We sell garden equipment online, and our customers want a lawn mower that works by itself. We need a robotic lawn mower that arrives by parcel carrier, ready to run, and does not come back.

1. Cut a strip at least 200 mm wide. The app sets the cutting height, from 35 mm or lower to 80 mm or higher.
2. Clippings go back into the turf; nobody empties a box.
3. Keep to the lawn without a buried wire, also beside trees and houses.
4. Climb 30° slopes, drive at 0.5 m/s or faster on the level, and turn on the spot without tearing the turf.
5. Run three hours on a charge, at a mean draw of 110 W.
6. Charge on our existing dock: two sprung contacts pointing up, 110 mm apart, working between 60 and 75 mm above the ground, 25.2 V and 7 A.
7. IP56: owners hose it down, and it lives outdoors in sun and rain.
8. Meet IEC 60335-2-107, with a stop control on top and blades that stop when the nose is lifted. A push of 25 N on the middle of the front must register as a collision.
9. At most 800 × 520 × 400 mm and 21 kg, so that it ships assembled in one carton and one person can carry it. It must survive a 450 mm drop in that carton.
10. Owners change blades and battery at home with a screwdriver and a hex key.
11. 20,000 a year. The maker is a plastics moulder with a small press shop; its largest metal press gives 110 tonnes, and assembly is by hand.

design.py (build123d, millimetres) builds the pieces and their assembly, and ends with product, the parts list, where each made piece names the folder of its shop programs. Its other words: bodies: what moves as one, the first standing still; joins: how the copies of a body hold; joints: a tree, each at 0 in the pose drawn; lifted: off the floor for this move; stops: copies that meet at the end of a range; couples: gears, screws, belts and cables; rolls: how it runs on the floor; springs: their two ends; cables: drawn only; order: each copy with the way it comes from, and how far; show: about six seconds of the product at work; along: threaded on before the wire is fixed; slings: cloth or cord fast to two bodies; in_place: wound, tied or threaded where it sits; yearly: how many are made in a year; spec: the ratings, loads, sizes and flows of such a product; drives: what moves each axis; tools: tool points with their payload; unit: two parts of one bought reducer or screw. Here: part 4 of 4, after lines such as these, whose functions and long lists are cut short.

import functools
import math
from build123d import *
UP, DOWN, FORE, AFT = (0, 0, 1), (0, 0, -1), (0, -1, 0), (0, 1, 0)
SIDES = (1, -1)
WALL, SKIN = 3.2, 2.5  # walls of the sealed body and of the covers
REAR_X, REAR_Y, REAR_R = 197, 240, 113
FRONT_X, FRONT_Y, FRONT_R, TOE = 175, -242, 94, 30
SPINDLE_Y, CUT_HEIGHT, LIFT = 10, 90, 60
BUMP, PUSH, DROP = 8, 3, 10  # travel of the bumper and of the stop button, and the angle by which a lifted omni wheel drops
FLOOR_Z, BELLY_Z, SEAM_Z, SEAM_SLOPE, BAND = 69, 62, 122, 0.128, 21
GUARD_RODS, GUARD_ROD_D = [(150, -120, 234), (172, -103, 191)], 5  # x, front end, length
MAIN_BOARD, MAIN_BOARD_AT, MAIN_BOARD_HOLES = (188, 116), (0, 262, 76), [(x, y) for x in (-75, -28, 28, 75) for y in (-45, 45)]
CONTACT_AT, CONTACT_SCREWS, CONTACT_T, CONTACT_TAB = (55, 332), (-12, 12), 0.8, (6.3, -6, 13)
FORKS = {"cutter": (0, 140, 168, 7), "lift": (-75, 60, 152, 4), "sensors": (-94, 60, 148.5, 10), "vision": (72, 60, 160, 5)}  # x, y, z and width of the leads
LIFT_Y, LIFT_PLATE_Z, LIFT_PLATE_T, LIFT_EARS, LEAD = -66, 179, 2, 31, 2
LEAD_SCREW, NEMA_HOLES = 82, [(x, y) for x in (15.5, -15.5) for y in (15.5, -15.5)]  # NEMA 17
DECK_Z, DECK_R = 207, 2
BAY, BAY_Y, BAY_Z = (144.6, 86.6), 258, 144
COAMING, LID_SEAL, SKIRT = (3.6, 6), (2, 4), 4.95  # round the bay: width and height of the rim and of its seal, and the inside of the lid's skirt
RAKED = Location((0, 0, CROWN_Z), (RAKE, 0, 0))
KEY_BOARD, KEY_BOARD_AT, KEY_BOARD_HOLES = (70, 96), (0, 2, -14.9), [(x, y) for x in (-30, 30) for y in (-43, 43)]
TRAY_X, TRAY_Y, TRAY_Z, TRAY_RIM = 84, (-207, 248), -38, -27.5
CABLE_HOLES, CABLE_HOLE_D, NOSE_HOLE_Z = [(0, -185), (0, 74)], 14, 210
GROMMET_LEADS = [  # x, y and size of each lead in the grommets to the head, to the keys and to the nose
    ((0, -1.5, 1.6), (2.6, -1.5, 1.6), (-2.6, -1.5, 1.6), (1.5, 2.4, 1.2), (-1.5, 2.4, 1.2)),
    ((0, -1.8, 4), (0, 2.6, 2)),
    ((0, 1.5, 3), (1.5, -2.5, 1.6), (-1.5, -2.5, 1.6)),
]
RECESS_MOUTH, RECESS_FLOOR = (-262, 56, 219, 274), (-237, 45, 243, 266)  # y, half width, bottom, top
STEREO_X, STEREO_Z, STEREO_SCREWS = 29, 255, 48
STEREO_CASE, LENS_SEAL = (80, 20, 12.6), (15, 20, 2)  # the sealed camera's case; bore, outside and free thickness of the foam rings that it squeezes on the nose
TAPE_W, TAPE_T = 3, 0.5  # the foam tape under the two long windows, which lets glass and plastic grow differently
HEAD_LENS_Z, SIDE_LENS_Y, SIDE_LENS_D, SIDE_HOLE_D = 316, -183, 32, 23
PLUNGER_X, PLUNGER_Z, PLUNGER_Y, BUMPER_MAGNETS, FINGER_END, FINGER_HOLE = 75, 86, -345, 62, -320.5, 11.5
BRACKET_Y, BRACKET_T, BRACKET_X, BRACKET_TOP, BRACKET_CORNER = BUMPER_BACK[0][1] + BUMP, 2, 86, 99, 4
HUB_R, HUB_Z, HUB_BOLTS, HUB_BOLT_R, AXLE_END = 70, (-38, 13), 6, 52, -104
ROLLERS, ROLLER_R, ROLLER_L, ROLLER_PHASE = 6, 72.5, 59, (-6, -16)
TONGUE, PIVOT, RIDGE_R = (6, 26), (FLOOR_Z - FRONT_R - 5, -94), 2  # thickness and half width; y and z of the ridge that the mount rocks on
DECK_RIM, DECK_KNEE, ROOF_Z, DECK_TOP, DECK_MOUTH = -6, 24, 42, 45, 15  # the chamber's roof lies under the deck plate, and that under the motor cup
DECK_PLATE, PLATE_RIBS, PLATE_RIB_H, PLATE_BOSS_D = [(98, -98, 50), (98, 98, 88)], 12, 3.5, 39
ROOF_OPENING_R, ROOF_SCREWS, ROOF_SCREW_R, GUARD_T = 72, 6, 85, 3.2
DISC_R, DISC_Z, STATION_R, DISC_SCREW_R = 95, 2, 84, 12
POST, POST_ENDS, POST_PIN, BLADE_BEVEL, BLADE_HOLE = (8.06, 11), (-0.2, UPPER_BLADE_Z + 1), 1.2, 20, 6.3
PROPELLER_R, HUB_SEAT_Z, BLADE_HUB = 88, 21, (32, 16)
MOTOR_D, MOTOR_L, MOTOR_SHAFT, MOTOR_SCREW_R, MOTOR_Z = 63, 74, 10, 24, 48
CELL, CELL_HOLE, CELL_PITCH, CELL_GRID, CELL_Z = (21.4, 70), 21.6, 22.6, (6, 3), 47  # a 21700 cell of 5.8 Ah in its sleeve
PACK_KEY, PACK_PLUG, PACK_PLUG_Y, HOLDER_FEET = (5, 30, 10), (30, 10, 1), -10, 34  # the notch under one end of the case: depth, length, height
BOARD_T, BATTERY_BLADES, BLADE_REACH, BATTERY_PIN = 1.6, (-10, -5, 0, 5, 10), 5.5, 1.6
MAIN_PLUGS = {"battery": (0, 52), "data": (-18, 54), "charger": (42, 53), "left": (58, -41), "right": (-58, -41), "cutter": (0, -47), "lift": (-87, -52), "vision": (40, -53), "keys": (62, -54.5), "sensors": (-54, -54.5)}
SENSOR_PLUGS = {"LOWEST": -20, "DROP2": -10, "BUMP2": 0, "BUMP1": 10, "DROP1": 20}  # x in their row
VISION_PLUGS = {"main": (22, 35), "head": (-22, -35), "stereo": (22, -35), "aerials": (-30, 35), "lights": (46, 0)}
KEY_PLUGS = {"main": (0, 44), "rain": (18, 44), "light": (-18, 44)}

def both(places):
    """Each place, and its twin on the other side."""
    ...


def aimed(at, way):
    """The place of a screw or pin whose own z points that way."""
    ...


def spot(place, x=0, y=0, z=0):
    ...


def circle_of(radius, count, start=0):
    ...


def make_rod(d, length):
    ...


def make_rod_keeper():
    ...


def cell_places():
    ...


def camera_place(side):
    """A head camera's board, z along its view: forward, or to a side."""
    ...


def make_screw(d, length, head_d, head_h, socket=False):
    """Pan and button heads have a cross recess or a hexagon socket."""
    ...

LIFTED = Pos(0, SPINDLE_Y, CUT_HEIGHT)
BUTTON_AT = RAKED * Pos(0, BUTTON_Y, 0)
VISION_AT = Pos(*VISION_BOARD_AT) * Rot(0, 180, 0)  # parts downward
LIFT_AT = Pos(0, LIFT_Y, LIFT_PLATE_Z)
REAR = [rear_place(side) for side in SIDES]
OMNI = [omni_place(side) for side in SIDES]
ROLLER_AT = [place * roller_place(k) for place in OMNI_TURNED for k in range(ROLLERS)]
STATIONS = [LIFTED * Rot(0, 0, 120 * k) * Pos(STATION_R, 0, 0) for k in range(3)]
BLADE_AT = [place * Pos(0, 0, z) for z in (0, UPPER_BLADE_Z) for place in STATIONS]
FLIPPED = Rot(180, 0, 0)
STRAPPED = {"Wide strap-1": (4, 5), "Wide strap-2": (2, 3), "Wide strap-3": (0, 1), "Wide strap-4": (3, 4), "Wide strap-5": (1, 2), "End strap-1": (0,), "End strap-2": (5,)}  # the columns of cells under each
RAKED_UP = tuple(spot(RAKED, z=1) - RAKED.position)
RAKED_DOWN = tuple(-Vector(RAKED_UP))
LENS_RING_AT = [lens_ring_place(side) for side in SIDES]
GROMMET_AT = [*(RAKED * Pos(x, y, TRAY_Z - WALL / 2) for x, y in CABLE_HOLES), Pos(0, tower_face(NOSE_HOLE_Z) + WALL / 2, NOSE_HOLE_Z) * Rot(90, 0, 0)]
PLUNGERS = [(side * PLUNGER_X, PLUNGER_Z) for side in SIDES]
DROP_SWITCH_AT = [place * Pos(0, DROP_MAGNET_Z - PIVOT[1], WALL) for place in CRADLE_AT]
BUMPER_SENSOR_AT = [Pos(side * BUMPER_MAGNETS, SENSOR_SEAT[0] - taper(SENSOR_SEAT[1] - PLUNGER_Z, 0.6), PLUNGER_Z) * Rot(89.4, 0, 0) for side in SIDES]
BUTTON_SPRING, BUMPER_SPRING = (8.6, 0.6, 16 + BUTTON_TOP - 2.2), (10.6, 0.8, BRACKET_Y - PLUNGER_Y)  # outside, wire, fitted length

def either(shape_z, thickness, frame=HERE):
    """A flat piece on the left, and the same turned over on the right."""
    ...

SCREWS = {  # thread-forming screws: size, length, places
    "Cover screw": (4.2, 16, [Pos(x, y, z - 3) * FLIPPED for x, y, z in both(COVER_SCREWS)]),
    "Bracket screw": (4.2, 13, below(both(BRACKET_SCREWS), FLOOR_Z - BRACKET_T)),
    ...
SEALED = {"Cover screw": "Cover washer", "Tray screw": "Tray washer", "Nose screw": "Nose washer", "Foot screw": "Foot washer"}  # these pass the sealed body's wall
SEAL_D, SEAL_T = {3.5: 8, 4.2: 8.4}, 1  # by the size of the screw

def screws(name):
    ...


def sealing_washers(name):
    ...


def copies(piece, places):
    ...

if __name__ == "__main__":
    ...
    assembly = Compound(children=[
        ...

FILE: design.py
        *copies(make_screw(4, 6, 7.6, 2.2, True), [place * Pos(0, 0, POST_ENDS[0]) * FLIPPED for place in STATIONS] + [place * Pos(0, 0, POST_ENDS[1]) for place in STATIONS]),  # Blade screw
        *copies(make_rod(GUARD_ROD_D, GUARD_RODS[0][2]), [aimed((x, y, FLOOR_Z + GUARD_ROD_D / 2), AFT) for x, y, _ in both(GUARD_RODS[:1])]),  # Long guard rod
        *copies(make_rod(GUARD_ROD_D, GUARD_RODS[1][2]), [aimed((x, y, FLOOR_Z + GUARD_ROD_D / 2), AFT) for x, y, _ in both(GUARD_RODS[1:])]),  # Short guard rod
        *copies(make_rod_keeper(), either(FLOOR_Z - SKIN, SKIN)),  # Rod keeper
        # thread-forming screws
        *screws("Cover screw"),  # Cover screw
        *screws("Bracket screw"),  # Bracket screw
        *screws("Lift plate screw"),  # Lift plate screw
        *screws("Tray screw"),  # Tray screw
        *screws("Nose screw"),  # Nose screw
        *screws("Foot screw"),  # Foot screw
        *screws("Tab screw"),  # Tab screw
        *screws("Hood screw"),  # Hood screw
        *screws("Head screw"),  # Head screw
        *screws("Cap screw"),  # Cap screw
        *screws("Arm screw"),  # Arm screw
        *screws("Omni cap screw"),  # Omni cap screw
        *screws("Contact screw"),  # Contact screw
        *screws("Keeper screw"),  # Keeper screw
        *screws("Guard screw"),  # Guard screw
        *screws("Front comb screw"),  # Front comb screw
        *screws("Rear comb screw"),  # Rear comb screw
        *screws("Nut screw"),  # Nut screw
        *screws("Main board screw"),  # Main board screw
        *screws("Vision board screw"),  # Vision board screw
        *screws("Key board screw"),  # Key board screw
        *screws("Stereo screw"),  # Stereo screw
        *sealing_washers("Cover screw"),  # Cover washer
        *sealing_washers("Tray screw"),  # Tray washer
        *sealing_washers("Nose screw"),  # Nose washer
        *sealing_washers("Foot screw"),  # Foot washer
    ])


def made(name, material, finish, **more):
    return {name: {"folder": name.lower().replace(" ", "_"), "material": material, "finish": finish, **more}}


def bought(name, sold_as, material=None, finish=None, grams=None, **more):
    return {name: {"bought": sold_as, **({"material": material, "finish": finish, "grams": grams} if material else {}), **more}}


def thread(d, pitch, start, end, male=False):
    return {"male": male, "d": d, "pitch": pitch, "from": list(start), "to": list(end)}


def of(name, first=1, last=None):
    """The copies from first to last."""
    return [f"{name}-{k}" for k in range(first, (last or first) + 1)]


def share(name, k, count):
    """The copies of the k-th set, where each set has count of them."""
    return of(name, k * count + 1, (k + 1) * count)


def each(name):
    return of(name, 1, len(SCREWS[name][2]))


def sealed(name, side, travel):
    """The steps for screws that carry a sealing washer."""
    return put(of(SEALED[name], 1, len(SCREWS[name][2])), side, travel), put(each(name), side, travel)


def joined(these, to, how):
    return [[copy, to, how] for copy in these]


def point(place, x=0, y=0, z=0):
    return list(spot(place, x, y, z))


def way(place, x=0, y=0, z=1):
    return list(spot(place, x, y, z) - place.position)


def hinge(name, on, place, **more):
    return {"name": name, "type": "hinge", "on": on, "moves": name, "at": point(place), "axis": way(place), **more}


def put(these, side=UP, travel=60):
    return {"put": [these] if isinstance(these, str) else these, "from": list(side), "travel": travel}


def group(name, first, *steps):
    return {"group": name, "steps": [{"put": [first] if isinstance(first, str) else first}, *steps]}


def lead(d, *points, finish="black rubber"):
    """A cable through points of the frame; a fourth value names another body, and a fifth gives its direction there."""
    at = [Vector(p[:3]) for p in points]
    heading = [((b - p).normalized() if b != p else Vector()) + ((p - a).normalized() if a != p else Vector()) for a, p, b in zip([at[0], *at], at, [*at[1:], at[-1]])]
    return {"d": d, "finish": finish, "through": [[p[3] if len(p) > 3 else "frame", list(p[:3]), list(p[4] if len(p) > 4 else h.normalized())] for p, h in zip(points, heading)]}


def main_plug(name, rise=0, x=0, y=0):
    return point(Pos(*MAIN_BOARD_AT) * Pos(*MAIN_PLUGS[name]), x, y, BOARD_T + rise)


def vision_plug(name, rise=0, x=0, y=0):
    return point(VISION_AT * Pos(*VISION_PLUGS[name]), x, y, BOARD_T + rise)


def key_plug(name, rise=0, y=0):
    return point(RAKED * Pos(*KEY_BOARD_AT) * Pos(*KEY_PLUGS[name]), 0, y, BOARD_T + 2.4 + rise)


def raked(x, y, z):
    return point(RAKED, x, y, z)


def straight(a, b):
    return [(*end, "frame", (Vector(b) - Vector(a)).normalized()) for end in (a, b)]


def through(k, j):
    """Out through its own hole in a grommet."""
    return straight(*(point(GROMMET_AT[k], *GROMMET_LEADS[k][j][:2], z) for z in (-4, 4)))


def in_fork(name, x=0):
    at = FORKS[name]
    return straight(*((at[0] + x, at[1] + y, at[2]) for y in (3, -3)))


def sensor_lead(name, k, *tail):
    """From its plug through the k-th place of the fork, and forward over the well."""
    x = 2 * k
    return lead(2, main_plug("sensors", x=SENSOR_PLUGS[name]), main_plug("sensors", 16, SENSOR_PLUGS[name]), (-58 + 2 * x, 198, 124), (-72 + 1.5 * x, 150, 151), *in_fork("sensors", x), (-96 + x, -60, 148), *tail)


def rear_wheel_steps(k):
    outward = way(REAR[k])
    inward = way(REAR[k], z=-1)
    return [
        group(f"wheel {k + 1}", f"Rim-{k + 1}", put(f"Tyre-{k + 1}", outward, 70)),
        group(f"drive {k + 1}", [f"Hub motor axle-{k + 1}", f"Hub motor shell-{k + 1}"], put(f"@wheel {k + 1}", outward, 80), put(share("Rim screw", k, HUB_BOLTS), outward, 40),
              put(f"Wheel cap-{k + 1}", outward, 30), put(share("Cap screw", k, 3), inward, 70)),
        put(f"Axle grommet-{k + 1}", outward, 20), put(f"@drive {k + 1}", outward, 60),
    ]


def omni_wheel_steps(k):
    outward, inward, n = way(OMNI[k]), way(OMNI[k], z=-1), k + 1
    rollers = range(k * ROLLERS + 1, (k + 1) * ROLLERS + 1)
    bearing = lambda j: [f"Bearing inner ring-{j}", f"Bearing outer ring-{j}"]
    return [
        *(group(f"roller {j}", f"Roller core-{j}", put(f"Roller tread-{j}", way(ROLLER_AT[j - 1]), 70), put(f"Roller pin-{j}", way(ROLLER_AT[j - 1]), 80)) for j in rollers),
        group(f"omni wheel {n}", f"Outer carrier-{n}", *(put(f"@roller {j}", inward, 50) for j in rollers), put(f"Inner carrier-{n}", inward, 50), put(share("Arm screw", k, ROLLERS), inward, 40),
              put(f"Tolerance ring-{2 * n - 1}", outward, 30), put(f"Tolerance ring-{2 * n}", inward, 30), put(bearing(2 * n), inward, 30), put(f"Stub axle-{n}", inward, 50),
              put(f"Bearing spacer-{n}", outward, 40), put(bearing(2 * n - 1), outward, 30), put(f"Circlip-{n}", outward, 20), put(f"Omni cap-{n}", outward, 20),
              put(share("Omni cap screw", k, 3), inward, 60), put(f"Wheel mount-{n}", inward, 50), put(f"Axle washer-{n}", inward, 30), put(f"Axle nut-{n}", inward, 30), put(f"Drop magnet-{n}", UP, 10)),
        put(f"@omni wheel {n}", DOWN, 130), put(f"Mount cradle-{n}", DOWN, 30), put(f"Mount screw-{n}", DOWN, 30),
    ]


def driven(angle):
    """Straight ahead: the toed-in omni wheels turn by their share of the way."""
    omni = angle * REAR_R / FRONT_R * math.cos(math.radians(TOE))
    return {"left wheel": angle, "right wheel": angle, "left omni": omni, "right omni": -omni}


DARK, BLACK, GRAPHITE = "#2b2c2e plastic", "#141516 plastic", "#3c3d40 plastic"
NAMES = ("left", "right")
LEFT, RIGHT = (1, 0, 0), (-1, 0, 0)
HUB_MOTOR = "brushless geared hub motor 24 V 60 W, 5:1 planetary, with Hall sensors, IPX6"
CUTTER_MOTOR = "brushless motor 63 mm, 21.9 V 300 W 3000 rpm, 16 A rated and 32 A peak, sealed, with Hall sensors and thermistor"
LIFT_MOTOR = f"lead screw stepper motor 17 x 34, Tr8 x 2, {LEAD_SCREW} long, 1.3 A, with its flange nut"
SEALED_BEARING = "ball bearing 6001-2RS, 12 x 28 x 8, sealed"
WINDOW = ("glass", "#0b0d12 plastic")
WINDOW_TAPE = f"double-sided closed-cell acrylic foam tape {TAPE_W} x {TAPE_T}, joined to a ring"

product = {
    "name": "Robotic lawn mower",
    "yearly": 20000,
    "pieces": {
        **made("Chassis", "PC-ABS", DARK),
        **made("Cover", "PC-ABS", DARK),
        **made("Battery lid", "ASA", DARK),
        **made("Front frame", "ASA", DARK),
        **made("Left truss", "PA6-GF30", GRAPHITE),
        **made("Right truss", "PA6-GF30", GRAPHITE),
        **made("Spine tray", "PA6-GF30", DARK),
        **made("Handle", "PA6-GF30", GRAPHITE),
        **made("Hood", "ASA", "#c4c6ca paint"),
        **made("Left light strip", "PC", "white plastic"),
        **made("Right light strip", "PC", "white plastic"),
        **made("Tail light", "PC", "white plastic"),
        **made("Key film", "PET", "#b4b6ba plastic", flexible=True),
        **made("Stop button", "ASA", "#f03a22 plastic"),
        **made("Button spring", "stainless steel 304", "stainless steel"),
        **made("Button gutter", "ASA", BLACK),
        **made("Nose", "ASA", BLACK),
        **made("Head foot", "ASA", BLACK),
        **made("Head shell", "ASA", GRAPHITE),
        **made("Head bezel", "ASA", GRAPHITE),
        **made("Camera bracket", "ASA", BLACK),
        **made("Lens ring", "ASA", GRAPHITE),
        **made("Heat sink", "aluminium 6063-T6", "aluminium"),
        **made("Charging contact", "brass C260", "nickel"),
        **made("Main board", "FR4", "green plastic"),
        **made("Vision board", "FR4", "green plastic"),
        **made("Key board", "FR4", "green plastic"),
        **made("Pack board", "FR4", "green plastic"),
        **made("Battery case", "PC-ABS V0", BLACK),
        **made("Battery top", "PC-ABS V0", BLACK),
        **made("Cell holder", "PC-ABS V0", BLACK),
        **made("Wide strap", "copper", "copper", flexible=True),
        **made("End strap", "copper", "copper", flexible=True),
        **made("Rim", "PA6-GF30", DARK),
        **made("Tyre", "rubber NR", "#232426 rubber"),
        **made("Wheel cap", "ASA", GRAPHITE),
        **made("Axle plate", "steel C45", "zinc steel"),
        **made("Axle cap", "aluminium 6061-T6", "aluminium"),
        **made("Wheel mount", "PA6-GF30", DARK),
        **made("Mount cradle", "PA6-GF30", DARK),
        **made("Stub axle", "stainless steel 303", "stainless steel"),
        **made("Outer carrier", "PA6-GF30", DARK),
        **made("Inner carrier", "PA6-GF30", DARK),
        **made("Omni cap", "ASA", DARK),
        **made("Roller core", "PA6", BLACK),
        **made("Roller tread", "TPU", "#303134 rubber"),
        **made("Roller pin", "stainless steel 304", "stainless steel"),
        **made("Bumper", "PC-ABS", DARK),
        **made("Bumper bracket", "stainless steel 304", "stainless steel"),
        **made("Bumper spring", "stainless steel 304", "stainless steel"),
        **made("Lift plate", "galvanised steel DX51D", "zinc steel"),
        **made("Guide rod", "stainless steel 304", "stainless steel"),
        **made("Motor cup", "PA6-GF30", BLACK),
        **made("Bellows", "rubber EPDM", "black rubber"),
        **made("Deck plate", "aluminium A380", "aluminium", threads=[thread(5, 0.8, (x, y, ROOF_Z), (x, y, DECK_TOP + PLATE_RIB_H)) for x, y in circle_of(ROOF_SCREW_R, ROOF_SCREWS)]),
        **made("Chamber", "PP", DARK),
        **made("Front comb", "PP", DARK),
        **made("Rear comb", "PP", DARK),
        **made("Side guard", "PP", DARK),
        **made("Blade hub", "aluminium 6061-T6", "aluminium", threads=[*(thread(4, 0.7, (x, y, 0), (x, y, BLADE_HUB[1])) for x, y in circle_of(DISC_SCREW_R, 3)),
                                                                       thread(5, 0.8, (-BLADE_HUB[0] / 2, 0, BLADE_HUB[1] / 2), (-MOTOR_SHAFT / 2, 0, BLADE_HUB[1] / 2))]),
        **made("Propeller", "PA6-GF30", DARK),
        **made("Cutting disc", "PA6-GF30", DARK),
        **made("Blade post", "stainless steel 303", "stainless steel"),
        **made("Blade", "stainless steel 420", "stainless steel"),
        **made("Long guard rod", "stainless steel 304", "stainless steel"),
        **made("Short guard rod", "stainless steel 304", "stainless steel"),
        **made("Rod keeper", "PP", DARK),
        **bought("Hub motor axle", HUB_MOTOR, "steel", "steel", 950),
        **bought("Hub motor shell", HUB_MOTOR, "die-cast aluminium", "black paint", 1000, threads=[thread(5, 0.8, (x, y, HUB_Z[1]), (x, y, HUB_Z[1] - 10)) for x, y in circle_of(HUB_BOLT_R, HUB_BOLTS)]),
        **bought("Cutter motor", CUTTER_MOTOR, "steel", "black paint", 750, threads=[thread(5, 0.8, (x, y, 0), (x, y, 10)) for x, y in circle_of(MOTOR_SCREW_R, 4, 45)]),
        **bought("Cutter rotor", CUTTER_MOTOR, "steel", "steel", 300),
        **bought("Lift motor", LIFT_MOTOR, "laminated steel", "black paint", 214, threads=[thread(3, 0.5, (x, y, 0), (x, y, -4.5)) for x, y in NEMA_HOLES]),
        **bought("Lead screw", LIFT_MOTOR, "stainless steel 304", "rolled steel", 32, threads=[thread(8, LEAD, (0, 0, 3), (0, 0, LEAD_SCREW), True)]),
        **bought("Lift nut", LIFT_MOTOR, "brass", "brass", 14, threads=[thread(8, LEAD, (0, 0, -10), (0, 0, 5))]),
        **bought("Bearing inner ring", SEALED_BEARING, "steel", "steel", 6),
        **bought("Bearing outer ring", SEALED_BEARING, "steel", "steel", 16),
        **bought("Tolerance ring", "tolerance ring 28 x 30 x 8, of wavy 0.3 mm spring strip", "stainless steel 304", "stainless steel", 1.7, flexible=True),
        **bought("Bearing spacer", "aluminium spacer sleeve 16 x 12.2 x 10", "aluminium", "aluminium", 2.3),
        **bought("Circlip", "shaft circlip DIN 471 12 x 1, groove 11.5 x 1.1", "spring steel", "blackened spring steel", 0.5, flexible=True),
        **bought("Hub circlip", "stainless shaft circlip DIN 471 10 x 1, groove 9.6 x 1.1", "stainless spring steel 301", "stainless steel", 0.3, flexible=True),
        **bought("Guide bush", "flanged plain bush 8 x 10 x 7.5, flange 15, plastic", "filled pa6 with solid lubricant", "dark grey plastic", 0.55),
        **bought("Shoulder screw", "stainless shoulder screw, 6 x 20 with M5", "stainless steel 304", "stainless steel", 8.2, threads=[thread(5, 0.8, (0, 0, -20), (0, 0, -29.5), True)]),
        **bought("Sealing cord", "silicone sponge cord 2 mm, joined to a ring", "foam", "grey rubber", 5),
        **bought("Axle grommet", "push-in EPDM sealing grommet for 15 mm, in a 20 mm hole", "rubber", "black rubber", 2.2),
        **bought("Head grommet", "slit EPDM sealing grommet for five leads, in a 14 mm hole", "rubber", "black rubber", 1.6),
        **bought("Key grommet", "slit EPDM sealing grommet for two leads, in a 14 mm hole", "rubber", "black rubber", 1.6),
        **bought("Nose grommet", "slit EPDM sealing grommet for three leads, in a 14 mm hole", "rubber", "black rubber", 1.6),
        **{washer: {"bought": f"nylon sealing washer {d} x {SEAL_D[d]} x {SEAL_T}, captive on its screw", "material": "PA6", "finish": "black plastic", "grams": 0.04} for name, washer in SEALED.items() for d in SCREWS[name][:1]},
        **bought("Contact potting", "epoxy potting resin", "epoxy", "black plastic", 0.6),
        **bought("Lid seal", "self-adhesive closed-cell EPDM foam strip 4 x 2, joined to a ring", "foam", "black rubber", 1),
        **bought("Motor seal", "O-ring 56 x 1.5, NBR", "rubber", "black rubber", 0.4),
        **bought("Chamber sleeve", "stainless compression limiter 7 x 5.3 x 3", "stainless steel 304", "stainless steel", 0.4),
        **bought("Vent", "membrane vent 19 mm on a self-adhesive polyester carrier, IP67", "PET", "white plastic", 0.1, flexible=True),
        **bought("Lower tie", "cable tie 4.8 x 370, nylon, 220 N", "pa66", "black plastic", 2, flexible=True),
        **bought("Upper tie", "cable tie 4.8 x 300, nylon, 220 N", "pa66", "black plastic", 1.8, flexible=True),
        **bought("Nose window", "coated cover glass 89 x 22 x 1", *WINDOW, 5),
        **bought("Head window", "coated cover glass 83 x 36 x 1", *WINDOW, 7),
        **bought("Nose tape", WINDOW_TAPE, "foam", "black rubber", 0.2),
        **bought("Head tape", WINDOW_TAPE, "foam", "black rubber", 0.3),
        **bought("Side window", "coated cover glass 27 x 1", *WINDOW, 1.4),
        **bought("Camera", "wide-angle USB camera module 3.3 V 0.3 W", "plastic", "black plastic", 4),
        **bought("Stereo camera", "sealed stereo camera module 5 V 1 W, IP67, with its lead potted in", "plastic", "black plastic", 22),
        **bought("Lens seal", "self-adhesive closed-cell EPDM foam washer 15 x 20 x 2", "foam", "black rubber", 0.1),
        **bought("Processor", "solder-on computer module 30 x 30 with its own RAM, flash, power chip, clock, USB hub and Wi-Fi radio, 3.3 V 5 W", "plastic", "black plastic", 6),
        **bought("Satellite antenna", "active multi-band GNSS antenna 60 mm, 3.3 V", "ceramic", "white plastic", 75),
        **bought("Radio antenna", "adhesive strip antenna, LoRa or Wi-Fi", "plastic", "black plastic", 2),
        **bought("Rain sensor", "capacitive rain sensor 3.3 V", "plastic", "green plastic", 2),
        **bought("Light module", "potted LED module 3 to 5 V 0.15 W", "plastic", "white plastic", 1),
        **bought("Hall switch", "potted Hall switch 5 V, on at 28 mT, off at 22 mT", "plastic", "black plastic", 3),
        **bought("Bumper sensor", "potted linear Hall sensor 3.3 V, 60 mV/mT", "plastic", "black plastic", 1),
        **bought("Cell", "lithium-ion cell 21700, 3.65 V 5.8 Ah", "steel", "#3f7fbf plastic", 73),
        **bought("Battery plug", "five-blade battery plug 30 A, 50 A for 10 s, with leads", "plastic", "black plastic", 7),
        **bought("Battery socket", "five-slot battery socket 30 A, 50 A for 10 s, for boards", "plastic", "black plastic", 4),
        # All screws and nuts that go into metal have a locking patch on the thread
        **{name: {"bought": size} for size, names in {
            "MAGNET 6x3": ["Button magnet", "Bumper magnet", "Lift magnet", "Drop magnet"], "INSERT M4x8": ["Lid insert"], "INSERT M5x8": ["Axle insert", "Bumper insert", "Mount insert"],
            "ISO7045 M3x6": ["Lift motor screw"], "ISO7380 M4x10": ["Lid screw"], "ISO7045 M4x25": ["Disc screw"], "ISO7045 M5x10": ["Mount screw", "Chamber screw"], "ISO7045 M5x12": ["Rim screw"], "ISO7045 M5x14": ["Cutter motor screw"],
            "ISO7045 M5x30": ["Axle screw"], "ISO7380 M4x6": ["Blade screw"], "ISO4026 M5x10": ["Set screw"], "ISO4032 M10": ["Axle nut"], "ISO7089 M10": ["Axle washer"],
        }.items() for name in names},
        **{name: {"bought": f"TAPPING {d}x{length}"} for name, (d, length, _) in SCREWS.items()},
    },
    "bodies": {
        "frame": ["Chassis-1"],
        **{f"{side} wheel": [*(f"{name}-{k + 1}" for name in ("Hub motor shell", "Rim", "Tyre", "Wheel cap")), *share("Rim screw", k, HUB_BOLTS), *share("Cap screw", k, 3)] for k, side in enumerate(NAMES)},
        **{f"{side} mount": [*(f"{name}-{k + 1}" for name in ("Wheel mount", "Stub axle", "Axle washer", "Axle nut", "Circlip", "Bearing spacer", "Drop magnet")), *share("Bearing inner ring", k, 2)] for k, side in enumerate(NAMES)},
        **{f"{side} omni": [*(f"{name}-{k + 1}" for name in ("Outer carrier", "Inner carrier", "Omni cap")), *share("Bearing outer ring", k, 2), *share("Tolerance ring", k, 2), *share("Roller pin", k, ROLLERS),
                            *share("Arm screw", k, ROLLERS), *share("Omni cap screw", k, 3)] for k, side in enumerate(NAMES)},
        **{f"roller {k}": [f"Roller core-{k}", f"Roller tread-{k}"] for k in range(1, 2 * ROLLERS + 1)},
        "lift": ["Motor cup-1", "Lift nut-1", "Lift magnet-1", "Upper tie-1", "Cutter motor-1", "Motor seal-1", "Deck plate-1", *of("Chamber sleeve", 1, ROOF_SCREWS), *of("Chamber screw", 1, ROOF_SCREWS), "Chamber-1", "Front comb-1", "Rear comb-1", *of("Side guard", 1, 2), *of("Guide bush", 1, 4),
                 *of("Cutter motor screw", 1, 4), *each("Nut screw"), *each("Guard screw"), *each("Front comb screw"), *each("Rear comb screw")],
        "lift screw": ["Lead screw-1"],
        "spindle": ["Cutter rotor-1", "Blade hub-1", "Hub circlip-1", "Set screw-1", "Propeller-1", "Cutting disc-1", *of("Disc screw", 1, 3), *of("Blade post", 1, 3), *of("Blade screw", 1, 6)],
        **{f"blade {k}": [f"Blade-{k}"] for k in range(1, 7)},
        "bumper": ["Bumper-1", *of("Shoulder screw", 1, 2), *of("Bumper insert", 1, 2), *of("Bumper magnet", 1, 2)],
        "button": ["Stop button-1", *of("Button magnet", 1, 2)],
    },
    "joins": [
        *joined([*of("Axle insert", 1, 8), *of("Mount insert", 1, 2)], "Chassis-1", "press"), ["Vent-1", "Chassis-1", "glue"],
        *joined(of("Lid insert", 1, 2), "Cover-1", "press"),
        *joined(of("Axle grommet", 1, 2), "Chassis-1", "snap"), *joined(["Head grommet-1", "Key grommet-1", "Nose grommet-1"], "Cover-1", "snap"),
        *joined([*of("Contact potting", 1, 2), *of("Bumper sensor", 1, 2), *of("Hall switch", 1, 2)], "Chassis-1", "glue"),
        *([f"Contact potting-{k}", f"Charging contact-{k}", "glue"] for k in (1, 2)),
        *joined(["Battery plug-1", "Lid seal-1", *of("Light module", 1, 2)], "Cover-1", "glue"),
        *joined(["Left light strip-1", "Right light strip-1", "Tail light-1", "Key film-1", "Rain sensor-1", "Button gutter-1"], "Hood-1", "glue"),
        *joined(["Satellite antenna-1", *of("Radio antenna", 1, 2), "Light module-3"], "Spine tray-1", "glue"),
        *joined(of("Button magnet", 1, 2), "Stop button-1", "glue"),
        ["Camera-1", "Camera bracket-1", "glue"], *([f"Camera-{k + 1}", f"Lens ring-{k}", "glue"] for k in (1, 2)),
        *joined(["Head bezel-1", *of("Lens ring", 1, 2)], "Head shell-1", "glue"),
        *([f"Side window-{k}", f"Lens ring-{k}", "glue"] for k in (1, 2)),
        *joined(["Head window-1", "Head bezel-1"], "Head tape-1", "glue"), *joined(["Nose window-1", "Nose-1"], "Nose tape-1", "glue"), *joined(of("Lens seal", 1, 2), "Nose-1", "glue"),
        ["Processor-1", "Vision board-1", "solder"], ["Heat sink-1", "Processor-1", "glue"],
        ["Battery top-1", "Battery case-1", "weld"], ["Battery socket-1", "Pack board-1", "solder"],
        *([cell, f"Cell holder-{k}", "glue"] for cell in of("Cell", 1, len(cell_places())) for k in (1, 2)),
        *([strap, cell, "weld"] for strap, columns in STRAPPED.items() for column in columns for cell in share("Cell", column, CELL_GRID[1])),
        *joined(STRAPPED, "Pack board-1", "solder"),
        *([f"Tyre-{k}", f"Rim-{k}", "press"] for k in (1, 2)),
        *([f"Tolerance ring-{2 * k + j + 1}", f"{half} carrier-{k + 1}", "clamp"] for k in (0, 1) for j, half in enumerate(("Outer", "Inner"))),
        *([f"Tolerance ring-{k}", f"Bearing outer ring-{k}", "clamp"] for k in range(1, 5)),
        *([f"Circlip-{k}", f"Stub axle-{k}", "snap"] for k in (1, 2)), ["Hub circlip-1", "Cutter rotor-1", "snap"],
        *([f"Roller tread-{k}", f"Roller core-{k}", "overmould"] for k in range(1, 2 * ROLLERS + 1)),
        *joined(of("Bumper insert", 1, 2), "Bumper-1", "press"), *joined(of("Bumper magnet", 1, 2), "Bumper-1", "glue"),
        *([f"Drop magnet-{k}", f"Wheel mount-{k}", "glue"] for k in (1, 2)), ["Hall switch-3", "Lift plate-1", "glue"],
        *joined(of("Guide bush", 1, 4), "Motor cup-1", "press"), ["Lift magnet-1", "Motor cup-1", "glue"],
        ["Bellows-1", "Chassis-1", "clamp"], ["Bellows-1", "Motor cup-1", "clamp"], ["Lower tie-1", "Bellows-1", "clamp"], ["Upper tie-1", "Bellows-1", "clamp"],
        *joined(of("Blade post", 1, 3), "Cutting disc-1", "press"),
    ],
    "joints": [
        *({**hinge(f"{side} wheel", "frame", place), "axis": LEFT} for side, place in zip(NAMES, REAR)),
        *({**hinge(f"{side} mount", "frame", place * Pos(0, *PIVOT)), "axis": way(place, 1, 0, 0), "range": [0, DROP], "lifted": True} for side, place in zip(NAMES, OMNI)),
        *(hinge(f"{side} omni", f"{side} mount", place) for side, place in zip(NAMES, OMNI)),
        *(hinge(f"roller {k + 1}", f"{NAMES[k // ROLLERS]} omni", place) for k, place in enumerate(ROLLER_AT)),
        {"name": "lift", "type": "slide", "on": "frame", "moves": "lift", "at": point(LIFTED), "axis": UP, "range": [-LIFT, 0]},
        hinge("lift screw", "frame", LIFT_AT),
        {**hinge("spindle", "lift", LIFTED), "axis": DOWN},  # it mows clockwise, seen from above, so that the propeller draws the grass up
        *(hinge(f"blade {k + 1}", "spindle", place) for k, place in enumerate(BLADE_AT)),
        {"name": "bumper", "type": "slide", "on": "frame", "moves": "bumper", "at": [0, BRACKET_Y, PLUNGER_Z], "axis": AFT, "range": [0, BUMP]},
        {"name": "button", "type": "slide", "on": "frame", "moves": "button", "at": point(BUTTON_AT), "axis": RAKED_DOWN, "range": [0, PUSH]},
    ],
    "couples": [{"follows": "lift screw", "drive": "lift", "ratio": -360 / LEAD, "between": ["Lead screw-1", "Lift nut-1"], "unit": True}],
    "stops": [
        {"joint": "lift", "at": 0, "between": ["Guide bush-1", "Cover-1"]},
        {"joint": "lift", "at": -LIFT, "between": ["Guide bush-3", "Chassis-1"]},
        *({"joint": f"{side} mount", "at": at, "between": [f"Wheel mount-{k + 1}", other]} for k, side in enumerate(NAMES) for at, other in ((0, "Chassis-1"), (DROP, f"Mount cradle-{k + 1}"))),
        {"joint": "bumper", "at": 0, "between": ["Shoulder screw-1", "Bumper bracket-1"]},
        {"joint": "bumper", "at": BUMP, "between": ["Bumper-1", "Bumper bracket-1"]},
        {"joint": "button", "at": 0, "between": ["Stop button-1", "Hood-1"]},
        {"joint": "button", "at": PUSH, "between": ["Stop button-1", "Spine tray-1"]},
    ],
    "springs": [
        *({"copy": f"Bumper spring-{k + 1}", "from": ["frame", [x, BRACKET_Y, z]], "to": ["bumper", [x, PLUNGER_Y, z]]} for k, (x, z) in enumerate(PLUNGERS)),
        {"copy": "Button spring-1", "from": ["frame", point(BUTTON_AT, z=-16)], "to": ["button", point(BUTTON_AT, z=BUTTON_SPRING[2] - 16)]},
    ],
    "slings": [["Bellows-1", "frame", "lift"]],
    "drives": [
        *({"joint": f"{side} wheel", "by": [f"Hub motor axle-{k + 1}", f"Hub motor shell-{k + 1}"], "rated": 8, "peak": 16, "speed": 280, "brake": False} for k, side in enumerate(NAMES)),
        {"joint": "spindle", "by": ["Cutter motor-1", "Cutter rotor-1"], "rated": 0.95, "peak": 1.9, "speed": 18000, "brake": False},
        {"joint": "lift", "by": ["Lift motor-1", "Lead screw-1"], "rated": 100, "peak": 120, "speed": 6, "brake": False},
    ],
    "tools": [{"on": "Cutting disc-1", "at": point(LIFTED), "payload_kg": 0}],
    "rolls": {"along": FORE, "driven_by": "left wheel", "wheels": [[f"{side} wheel", f"Tyre-{k + 1}"] for k, side in enumerate(NAMES)]},
    # Rails. 21.9 V from the pack, 23 A at the drives' ratings and 45 A at their peaks, behind its 60 A of fuses and its protection; the pack's own controller closes its switches once the bay's plug is sensed.
    # Behind the contactor: the bridges of both hub motors (5 A peak each), of the cutter motor (16 A rated, 32 A peak) and of the lift motor (1.3 A). A shunt in each leg and a comparator hold each bridge to its peak.
    # Behind the power switch, which the first key or the dock closes and the controller holds: 12 V for the gates; 5 V, 3 A for the vision board, stereo camera, front lights and Hall switches;
    # 3.3 V for the controller, key board, bumper sensors, tail light, head cameras, antenna and rain sensor. 25.2 V, 7 A from the dock, through the charging contacts, a 10 A fuse and an ideal diode.
    # Each motor's lead holds its phases and Hall wires, the cutter's also its thermistor, and ends at its own bridge. Two Hall switches report a dropped omni wheel and one the lift's lowest place; two sensors report the bumper after 2 mm.
    # Each of the stop button's two channels sinks a current through the key lead while the button is up. Either one, pressed or broken, trips its latch, opens the contactor and shorts the phases of wheels and cutter, which brakes them; only the start key resets it.
    # The battery, data, vision and key leads have loops that let the upper body stand 100 above its seat while they are plugged.
    # The satellite antenna's lead is taped under the cover's deck, outside the carriage's way
    "cables": [
        *(lead(d, main_plug(name), main_plug(name, 16), (main_plug(name)[0] + side * 18, 312, 113), (side * 56, 300, 118), (side * 70, 276, 118), (side * 56, 254, 113), (side * 30, BAY_Y + PACK_PLUG_Y, 106),
               (x + side * 4, BAY_Y + PACK_PLUG_Y, 116), (x, BAY_Y + PACK_PLUG_Y, BAY_Z - 12), finish=colour) for d, name, side, x, colour in ((7, "battery", 1, 4, "red rubber"), (2.5, "data", -1, -6, "black rubber"))),
        *(lead(3, main_plug("charger", x=2.5 * side), main_plug("charger", 14, 2.5 * side), *middle, (side * CONTACT_AT[0], CONTACT_AT[1] - 6.4, 92), (side * CONTACT_AT[0], CONTACT_AT[1] - 6.4, FLOOR_Z + 13), finish=colour)
          for side, middle, colour in ((1, [(50, 320, 101)], "red rubber"), (-1, [(26, 324, 104), (-44, 326, 104)], "black rubber"))),
        *(lead(6.5, main_plug(name), main_plug(name, 11), (side * 66, 230, 106), (side * 85, REAR_Y, REAR_R - 0.3), (side * 100, REAR_Y, REAR_R), (side * (REAR_X - 24.5), REAR_Y, REAR_R)) for side, name in zip(SIDES, NAMES)),
        lead(7, main_plug("cutter"), main_plug("cutter", 22), (0, 209, 122), (0, 190, 144), *in_fork("cutter"), (0, 98, 196), (0, 78, 250), (0, 63, 270), (0, 45, 275, "lift"), (0, 28, 266, "lift"), (0, 20.5, 246, "lift"), (0, 20, CUT_HEIGHT + MOTOR_Z + MOTOR_L, "lift")),
        lead(4, main_plug("lift"), main_plug("lift", 16), (-76, 204, 130), (-58, 170, 158), (-60, 130, 159), *in_fork("lift"), (-79, -45, 152), (-52, -104, 152), (-16, -122, 150.5), (0, -104, 150.5), (0, LIFT_Y - 15, 150.5)),
        lead(5, main_plug("vision"), main_plug("vision", 12), (46, 202, 116), (48, 180, 142), (48, 146, 156), (68, 104, 160), *in_fork("vision"), (86, -10, 160), (82, -70, 162), (52, -122, 170), (6, -150, 176), (-20, -134, 194), vision_plug("main", 22), vision_plug("main")),
        lead(4, main_plug("keys"), main_plug("keys", 16), (64, 200, 122), (64, 178, 148), (88, 140, 160), (98, 104, 172), (80, 84, 182), (58, 102, 186), (56, 132, 184), (34, 138, 186), (22, 112, 206), (14, 92, 244),
             *through(1, 0), raked(0, 68, -18), key_plug("main", y=10), key_plug("main")),
        sensor_lead("LOWEST", -2, (-84, -92, 164), (-52, -97, 181), (-30, -91, 184), (-12.5, LIFT_Y - 25, 182.5)),
        *(sensor_lead(f"DROP{k + 1}", place, *middle, point(DROP_SWITCH_AT[k], -8 * side, -6, 22), point(DROP_SWITCH_AT[k], -6 * side, 0, 10), point(DROP_SWITCH_AT[k], -6 * side, 0, 3))
          for k, side, place, middle in ((0, 1, 2, [(-56, -136, 152), (0, -170, 132), (70, -182, 108)]), (1, -1, -1, [(-72, -140, 150), (-74, -176, 118)]))),
        *(sensor_lead(f"BUMP{k + 1}", place, *middle, (side * 46, -222, 92), (side * 56, -258, 84), (side * 61, -278, 84), (side * 69, -287, 89), (side * 69, -301, 86), point(BUMPER_SENSOR_AT[k], side * 4, 0, 1.5))
          for k, side, place, middle in ((0, 1, 1, [(-60, -140, 151), (10, -184, 114)]), (1, -1, 0, [(-65, -142, 150), (-52, -184, 112)]))),
        *(lead(1.6, vision_plug("head", y=2 * side), vision_plug("head", 10, y=2 * side), (10, -180 + 2 * side, 222), (2.6 * side, -179, 232), *through(0, side % 3), raked(2.6 * side, CABLE_HOLES[0][1], 12), *tail)
          for side, tail in ((0, [(0, -190, 312), point(camera_place(0))]), *((side, [(side * 18, SIDE_LENS_Y, HEAD_LENS_Z - 1), point(camera_place(side))]) for side in SIDES))),
        lead(3, vision_plug("stereo"), vision_plug("stereo", 12), (-10, -183, 214.5), *through(2, 0), (0, -220, 222), (0, -220, 236), (0, RECESS_FLOOR[0] + SKIN + 15, STEREO_Z + 1 - STEREO_CASE[1] / 2)),
        *(lead(1.6, vision_plug("lights", y=2 * side), vision_plug("lights", 14, y=2 * side), (-30 + 2 * side, -178, 207), (1.5 * side - 5, -187, 207.5), *through(2, side % 3), (side * 9, -214, 205), (side * 36, -210, 197), (side * 53, -205, 195)) for side in SIDES),
        *(lead(1.2, vision_plug("aerials", x=7 * side), vision_plug("aerials", 9, 7 * side), (38 - 3 * side, -140, 226), (26 + 2 * side, -174, 217), (8, -176 + side, 218), (1.5 * side, -176, 232), *through(0, 2 + side % 3),
               raked(side * 6, -160, -22), raked(side * 22, -140, -21), raked(side * 64, -66, -22), raked(side * 64, -30, TRAY_Z + SKIN + 0.8)) for side in SIDES),
        lead(2, vision_plug("aerials"), vision_plug("aerials", 8), (35, -103, 220), (54, -96, 206), (76, -80, 198), *straight(*((88, y, DECK_Z - WALL - 1.2) for y in (-50, 20))), (74, 48, 198), (56, 64, 216), (24, 88, 256),
             *through(1, 1), raked(0, 92, -23), raked(0, 114, -23), raked(0, 135, -28)),
        lead(2, key_plug("rain"), key_plug("rain", y=9), raked(30, 64, -9), raked(44, 46, -9), raked(44, -50, -9), raked(14, -80, -6), raked(0, -95, -SKIN - 0.8)),
        lead(2, key_plug("light"), key_plug("light", y=10), raked(-24, 76, -12), raked(-33, 130, -16), raked(-32, 196, -22), raked(-20, 220, -31), raked(-7, 222, TRAY_Z + SKIN + 1.5)),
    ],
    "order": [
        {"put": ["Chassis-1"]},
        put([*of("Axle insert", 1, 8), "Vent-1", *of("Hall switch", 1, 2), *of("Bumper sensor", 1, 2)]), put([*of("Charging contact", 1, 2), *of("Mount insert", 1, 2)], DOWN, 30), put(each("Contact screw"), DOWN, 30),
        {"put": of("Contact potting", 1, 2), "in_place": "poured"},
        # the lift
        put(of("Guide rod", 1, 2)),
        group("lift drive", ["Lift motor-1", "Lead screw-1"], put("Lift plate-1", UP, 90), put([*of("Lift motor screw", 1, 4), "Hall switch-3"], UP, 20)),
        put("@lift drive"), put(each("Lift plate screw")),
        put("Bellows-1"), {"put": ["Lower tie-1"], "in_place": "tied"},
        group("carriage", "Motor cup-1", put([*of("Guide bush", 1, 2), "Lift nut-1"], UP, 30), put([*of("Guide bush", 3, 4), "Lift magnet-1"], DOWN, 30), put(each("Nut screw"), UP, 30),
              put("Motor seal-1", UP, 130), put(["Cutter motor-1", "Cutter rotor-1"], UP, 170)),
        put("@carriage", UP, 190), {"put": ["Upper tie-1"], "in_place": "tied"}, put("Deck plate-1", DOWN, 90), put(of("Cutter motor screw", 1, 4), DOWN, 80),
        # the main board and the drive wheels
        put("Main board-1", UP, 110), put(each("Main board screw"), UP, 110),
        *rear_wheel_steps(0), *rear_wheel_steps(1), {"put": of("Axle plate", 1, 2), "path": [[0, 34, 0], [0, 0, 80]]},
        put(of("Axle cap", 1, 2)), put(of("Axle screw", 1, 8)),
        put("Sealing cord-1", UP, 20),

        # the upper body, built aside
        group("nose", "Nose-1", put("Nose tape-1", FORE, 40), put("Nose window-1", FORE, 40), put(of("Lens seal", 1, 2), AFT, 40), put("Stereo camera-1", AFT, 40), put(each("Stereo screw"), AFT, 30)),
        group("button", "Stop button-1", put(of("Button magnet", 1, 2), RAKED_DOWN, 30)),
        group("hood", "Hood-1", put("Left light strip-1", FORE, 30), put("Right light strip-1", FORE, 30), put(["Tail light-1", "Key film-1"], RAKED_UP, 30), put("Rain sensor-1", RAKED_DOWN, 40),
              put("@button", RAKED_DOWN, 40), put("Button gutter-1", RAKED_DOWN, 40)),
        group("cameras", "Camera bracket-1", put("Camera-1", FORE, 20)),
        *(group(f"turret {k}", f"Lens ring-{k}", put(f"Side window-{k}", way(place), 20), put(f"Camera-{k + 1}", way(place, z=-1), 20)) for k, place in enumerate(LENS_RING_AT, 1)),
        group("head", "Head shell-1", put("@cameras", way(RAKED, y=-1, z=0), 80), put("Head bezel-1", FORE, 20), put("Head tape-1", FORE, 20), put("Head window-1", FORE, 20),
              put("@turret 1", LEFT, 20), put("@turret 2", RIGHT, 20)),
        group("canopy", "Spine tray-1", put(["Satellite antenna-1", *of("Radio antenna", 1, 2), "Light module-3", "Key board-1"], RAKED_UP, 40), put(each("Key board screw"), RAKED_UP, 30),
              put("Left truss-1", LEFT, 40), put("Right truss-1", RIGHT, 40), put("Handle-1", way(RAKED, y=1, z=0), 120), put(each("Tab screw"), RAKED_UP, 30),
              put("Button spring-1", RAKED_UP, 30), put("@hood", RAKED_UP, 170), put(each("Hood screw"), RAKED_DOWN, 30),
              put("Head foot-1", RAKED_UP, 30), put("@head", RAKED_UP, 30), put(each("Head screw"), RAKED_DOWN, 60)),
        group("vision", "Vision board-1", put("Processor-1", DOWN, 20), put("Heat sink-1", DOWN, 20)),
        group("upper body", "Cover-1", put([*of("Lid insert", 1, 2), "Lid seal-1"], UP, 20), put("Battery plug-1", DOWN, 30), put(["Head grommet-1", "Key grommet-1"], RAKED_UP, 20), put(["Nose grommet-1", *of("Light module", 1, 2)], FORE, 20),
              put("Front frame-1", UP, 30), put("@nose", FORE, 80), *sealed("Nose screw", AFT, 30), put("@canopy", UP, 200), *sealed("Foot screw", DOWN, 40), *sealed("Tray screw", RAKED_DOWN, 30),
              put("@vision", DOWN, 150), put(each("Vision board screw"), DOWN, 30)),
        put("@upper body", UP, 220), *sealed("Cover screw", DOWN, 130),
        # from below: omni wheels, bumper and cutting deck
        *omni_wheel_steps(0), *omni_wheel_steps(1),
        group("bumper", "Bumper-1", put([*of("Bumper insert", 1, 2), *of("Bumper magnet", 1, 2)], AFT, 20), put(of("Bumper spring", 1, 2), AFT, 30), put("Bumper bracket-1", AFT, 50), put(of("Shoulder screw", 1, 2), AFT, 40)),
        put("@bumper", DOWN, 50), put(each("Bracket screw"), DOWN, 30),
        put("Blade hub-1", DOWN, 70), put("Hub circlip-1", DOWN, 30), put("Set screw-1", RIGHT, 20),
        group("chamber", "Chamber-1", put(["Front comb-1", "Rear comb-1", *of("Chamber sleeve", 1, ROOF_SCREWS)], DOWN, 50), put(each("Front comb screw"), UP, 20), put(each("Rear comb screw"), DOWN, 30)),
        put("@chamber", DOWN, 80), put(of("Chamber screw", 1, ROOF_SCREWS), DOWN, 80), put("Propeller-1", DOWN, 70),
        group("cutter", "Cutting disc-1", put(of("Blade post", 1, 3), DOWN, 20), put(of("Blade", 1, 3), DOWN, 10), put(of("Blade screw", 1, 3), DOWN, 20), put(of("Blade", 4, 6), UP, 10), put(of("Blade screw", 4, 6), UP, 20)),
        put("@cutter", DOWN, 50), put(of("Disc screw", 1, 3), DOWN, 60), put(of("Side guard", 1, 2), DOWN, 30), put(each("Guard screw"), DOWN, 40),
        put([*of("Long guard rod", 1, 2), *of("Short guard rod", 1, 2)], DOWN, 20), put(of("Rod keeper", 1, 2), DOWN, 20), put(each("Keeper screw"), DOWN, 30),
        # the battery: the straps are soldered to the board in the open, before the block goes into its case
        group("pack board", "Pack board-1", put("Battery socket-1", DOWN, 20)),
        group("cells", "Cell holder-1", put(of("Cell", 1, len(cell_places())), FORE, 80), put("Cell holder-2", FORE, 30), put(of("Wide strap", 1, 3), AFT, 20), put([*of("Wide strap", 4, 5), *of("End strap", 1, 2)], FORE, 20),
              put("@pack board", DOWN, 20)),
        group("battery", "Battery case-1", put("@cells", UP, 100), put("Battery top-1", UP, 20)),
        {"put": ["@battery"], "path": [[0, 0, DECK_Z + COAMING[1] - BAY_Z + 2], [0, 160, 0]]},
        {"put": ["Battery lid-1"], "path": [[0, 0, 26], [0, 220, 0]]}, put(of("Lid screw", 1, 2), UP, 50),
    ],
    "show": [
        {"move": {"lift": -LIFT + 5, "spindle": 360}, "seconds": 1.5},
        {"light": True, "move": {**driven(300), "spindle": 2880}, "seconds": 2.5, "steady": True},
        {"move": {"bumper": BUMP, "spindle": 3060}, "seconds": 0.4},
        {"move": {"bumper": 0, **driven(220), "lift": 0}, "seconds": 1.2},
        {"move": {"button": PUSH}, "seconds": 0.3},
        {"move": {"button": 0}, "seconds": 0.3},
    ],
    "spec": {"size": [718, 470, 352], "grams": 18500, "volts": 21.9, "watts": 110, "run_hours": 3, "ip": 56},
}
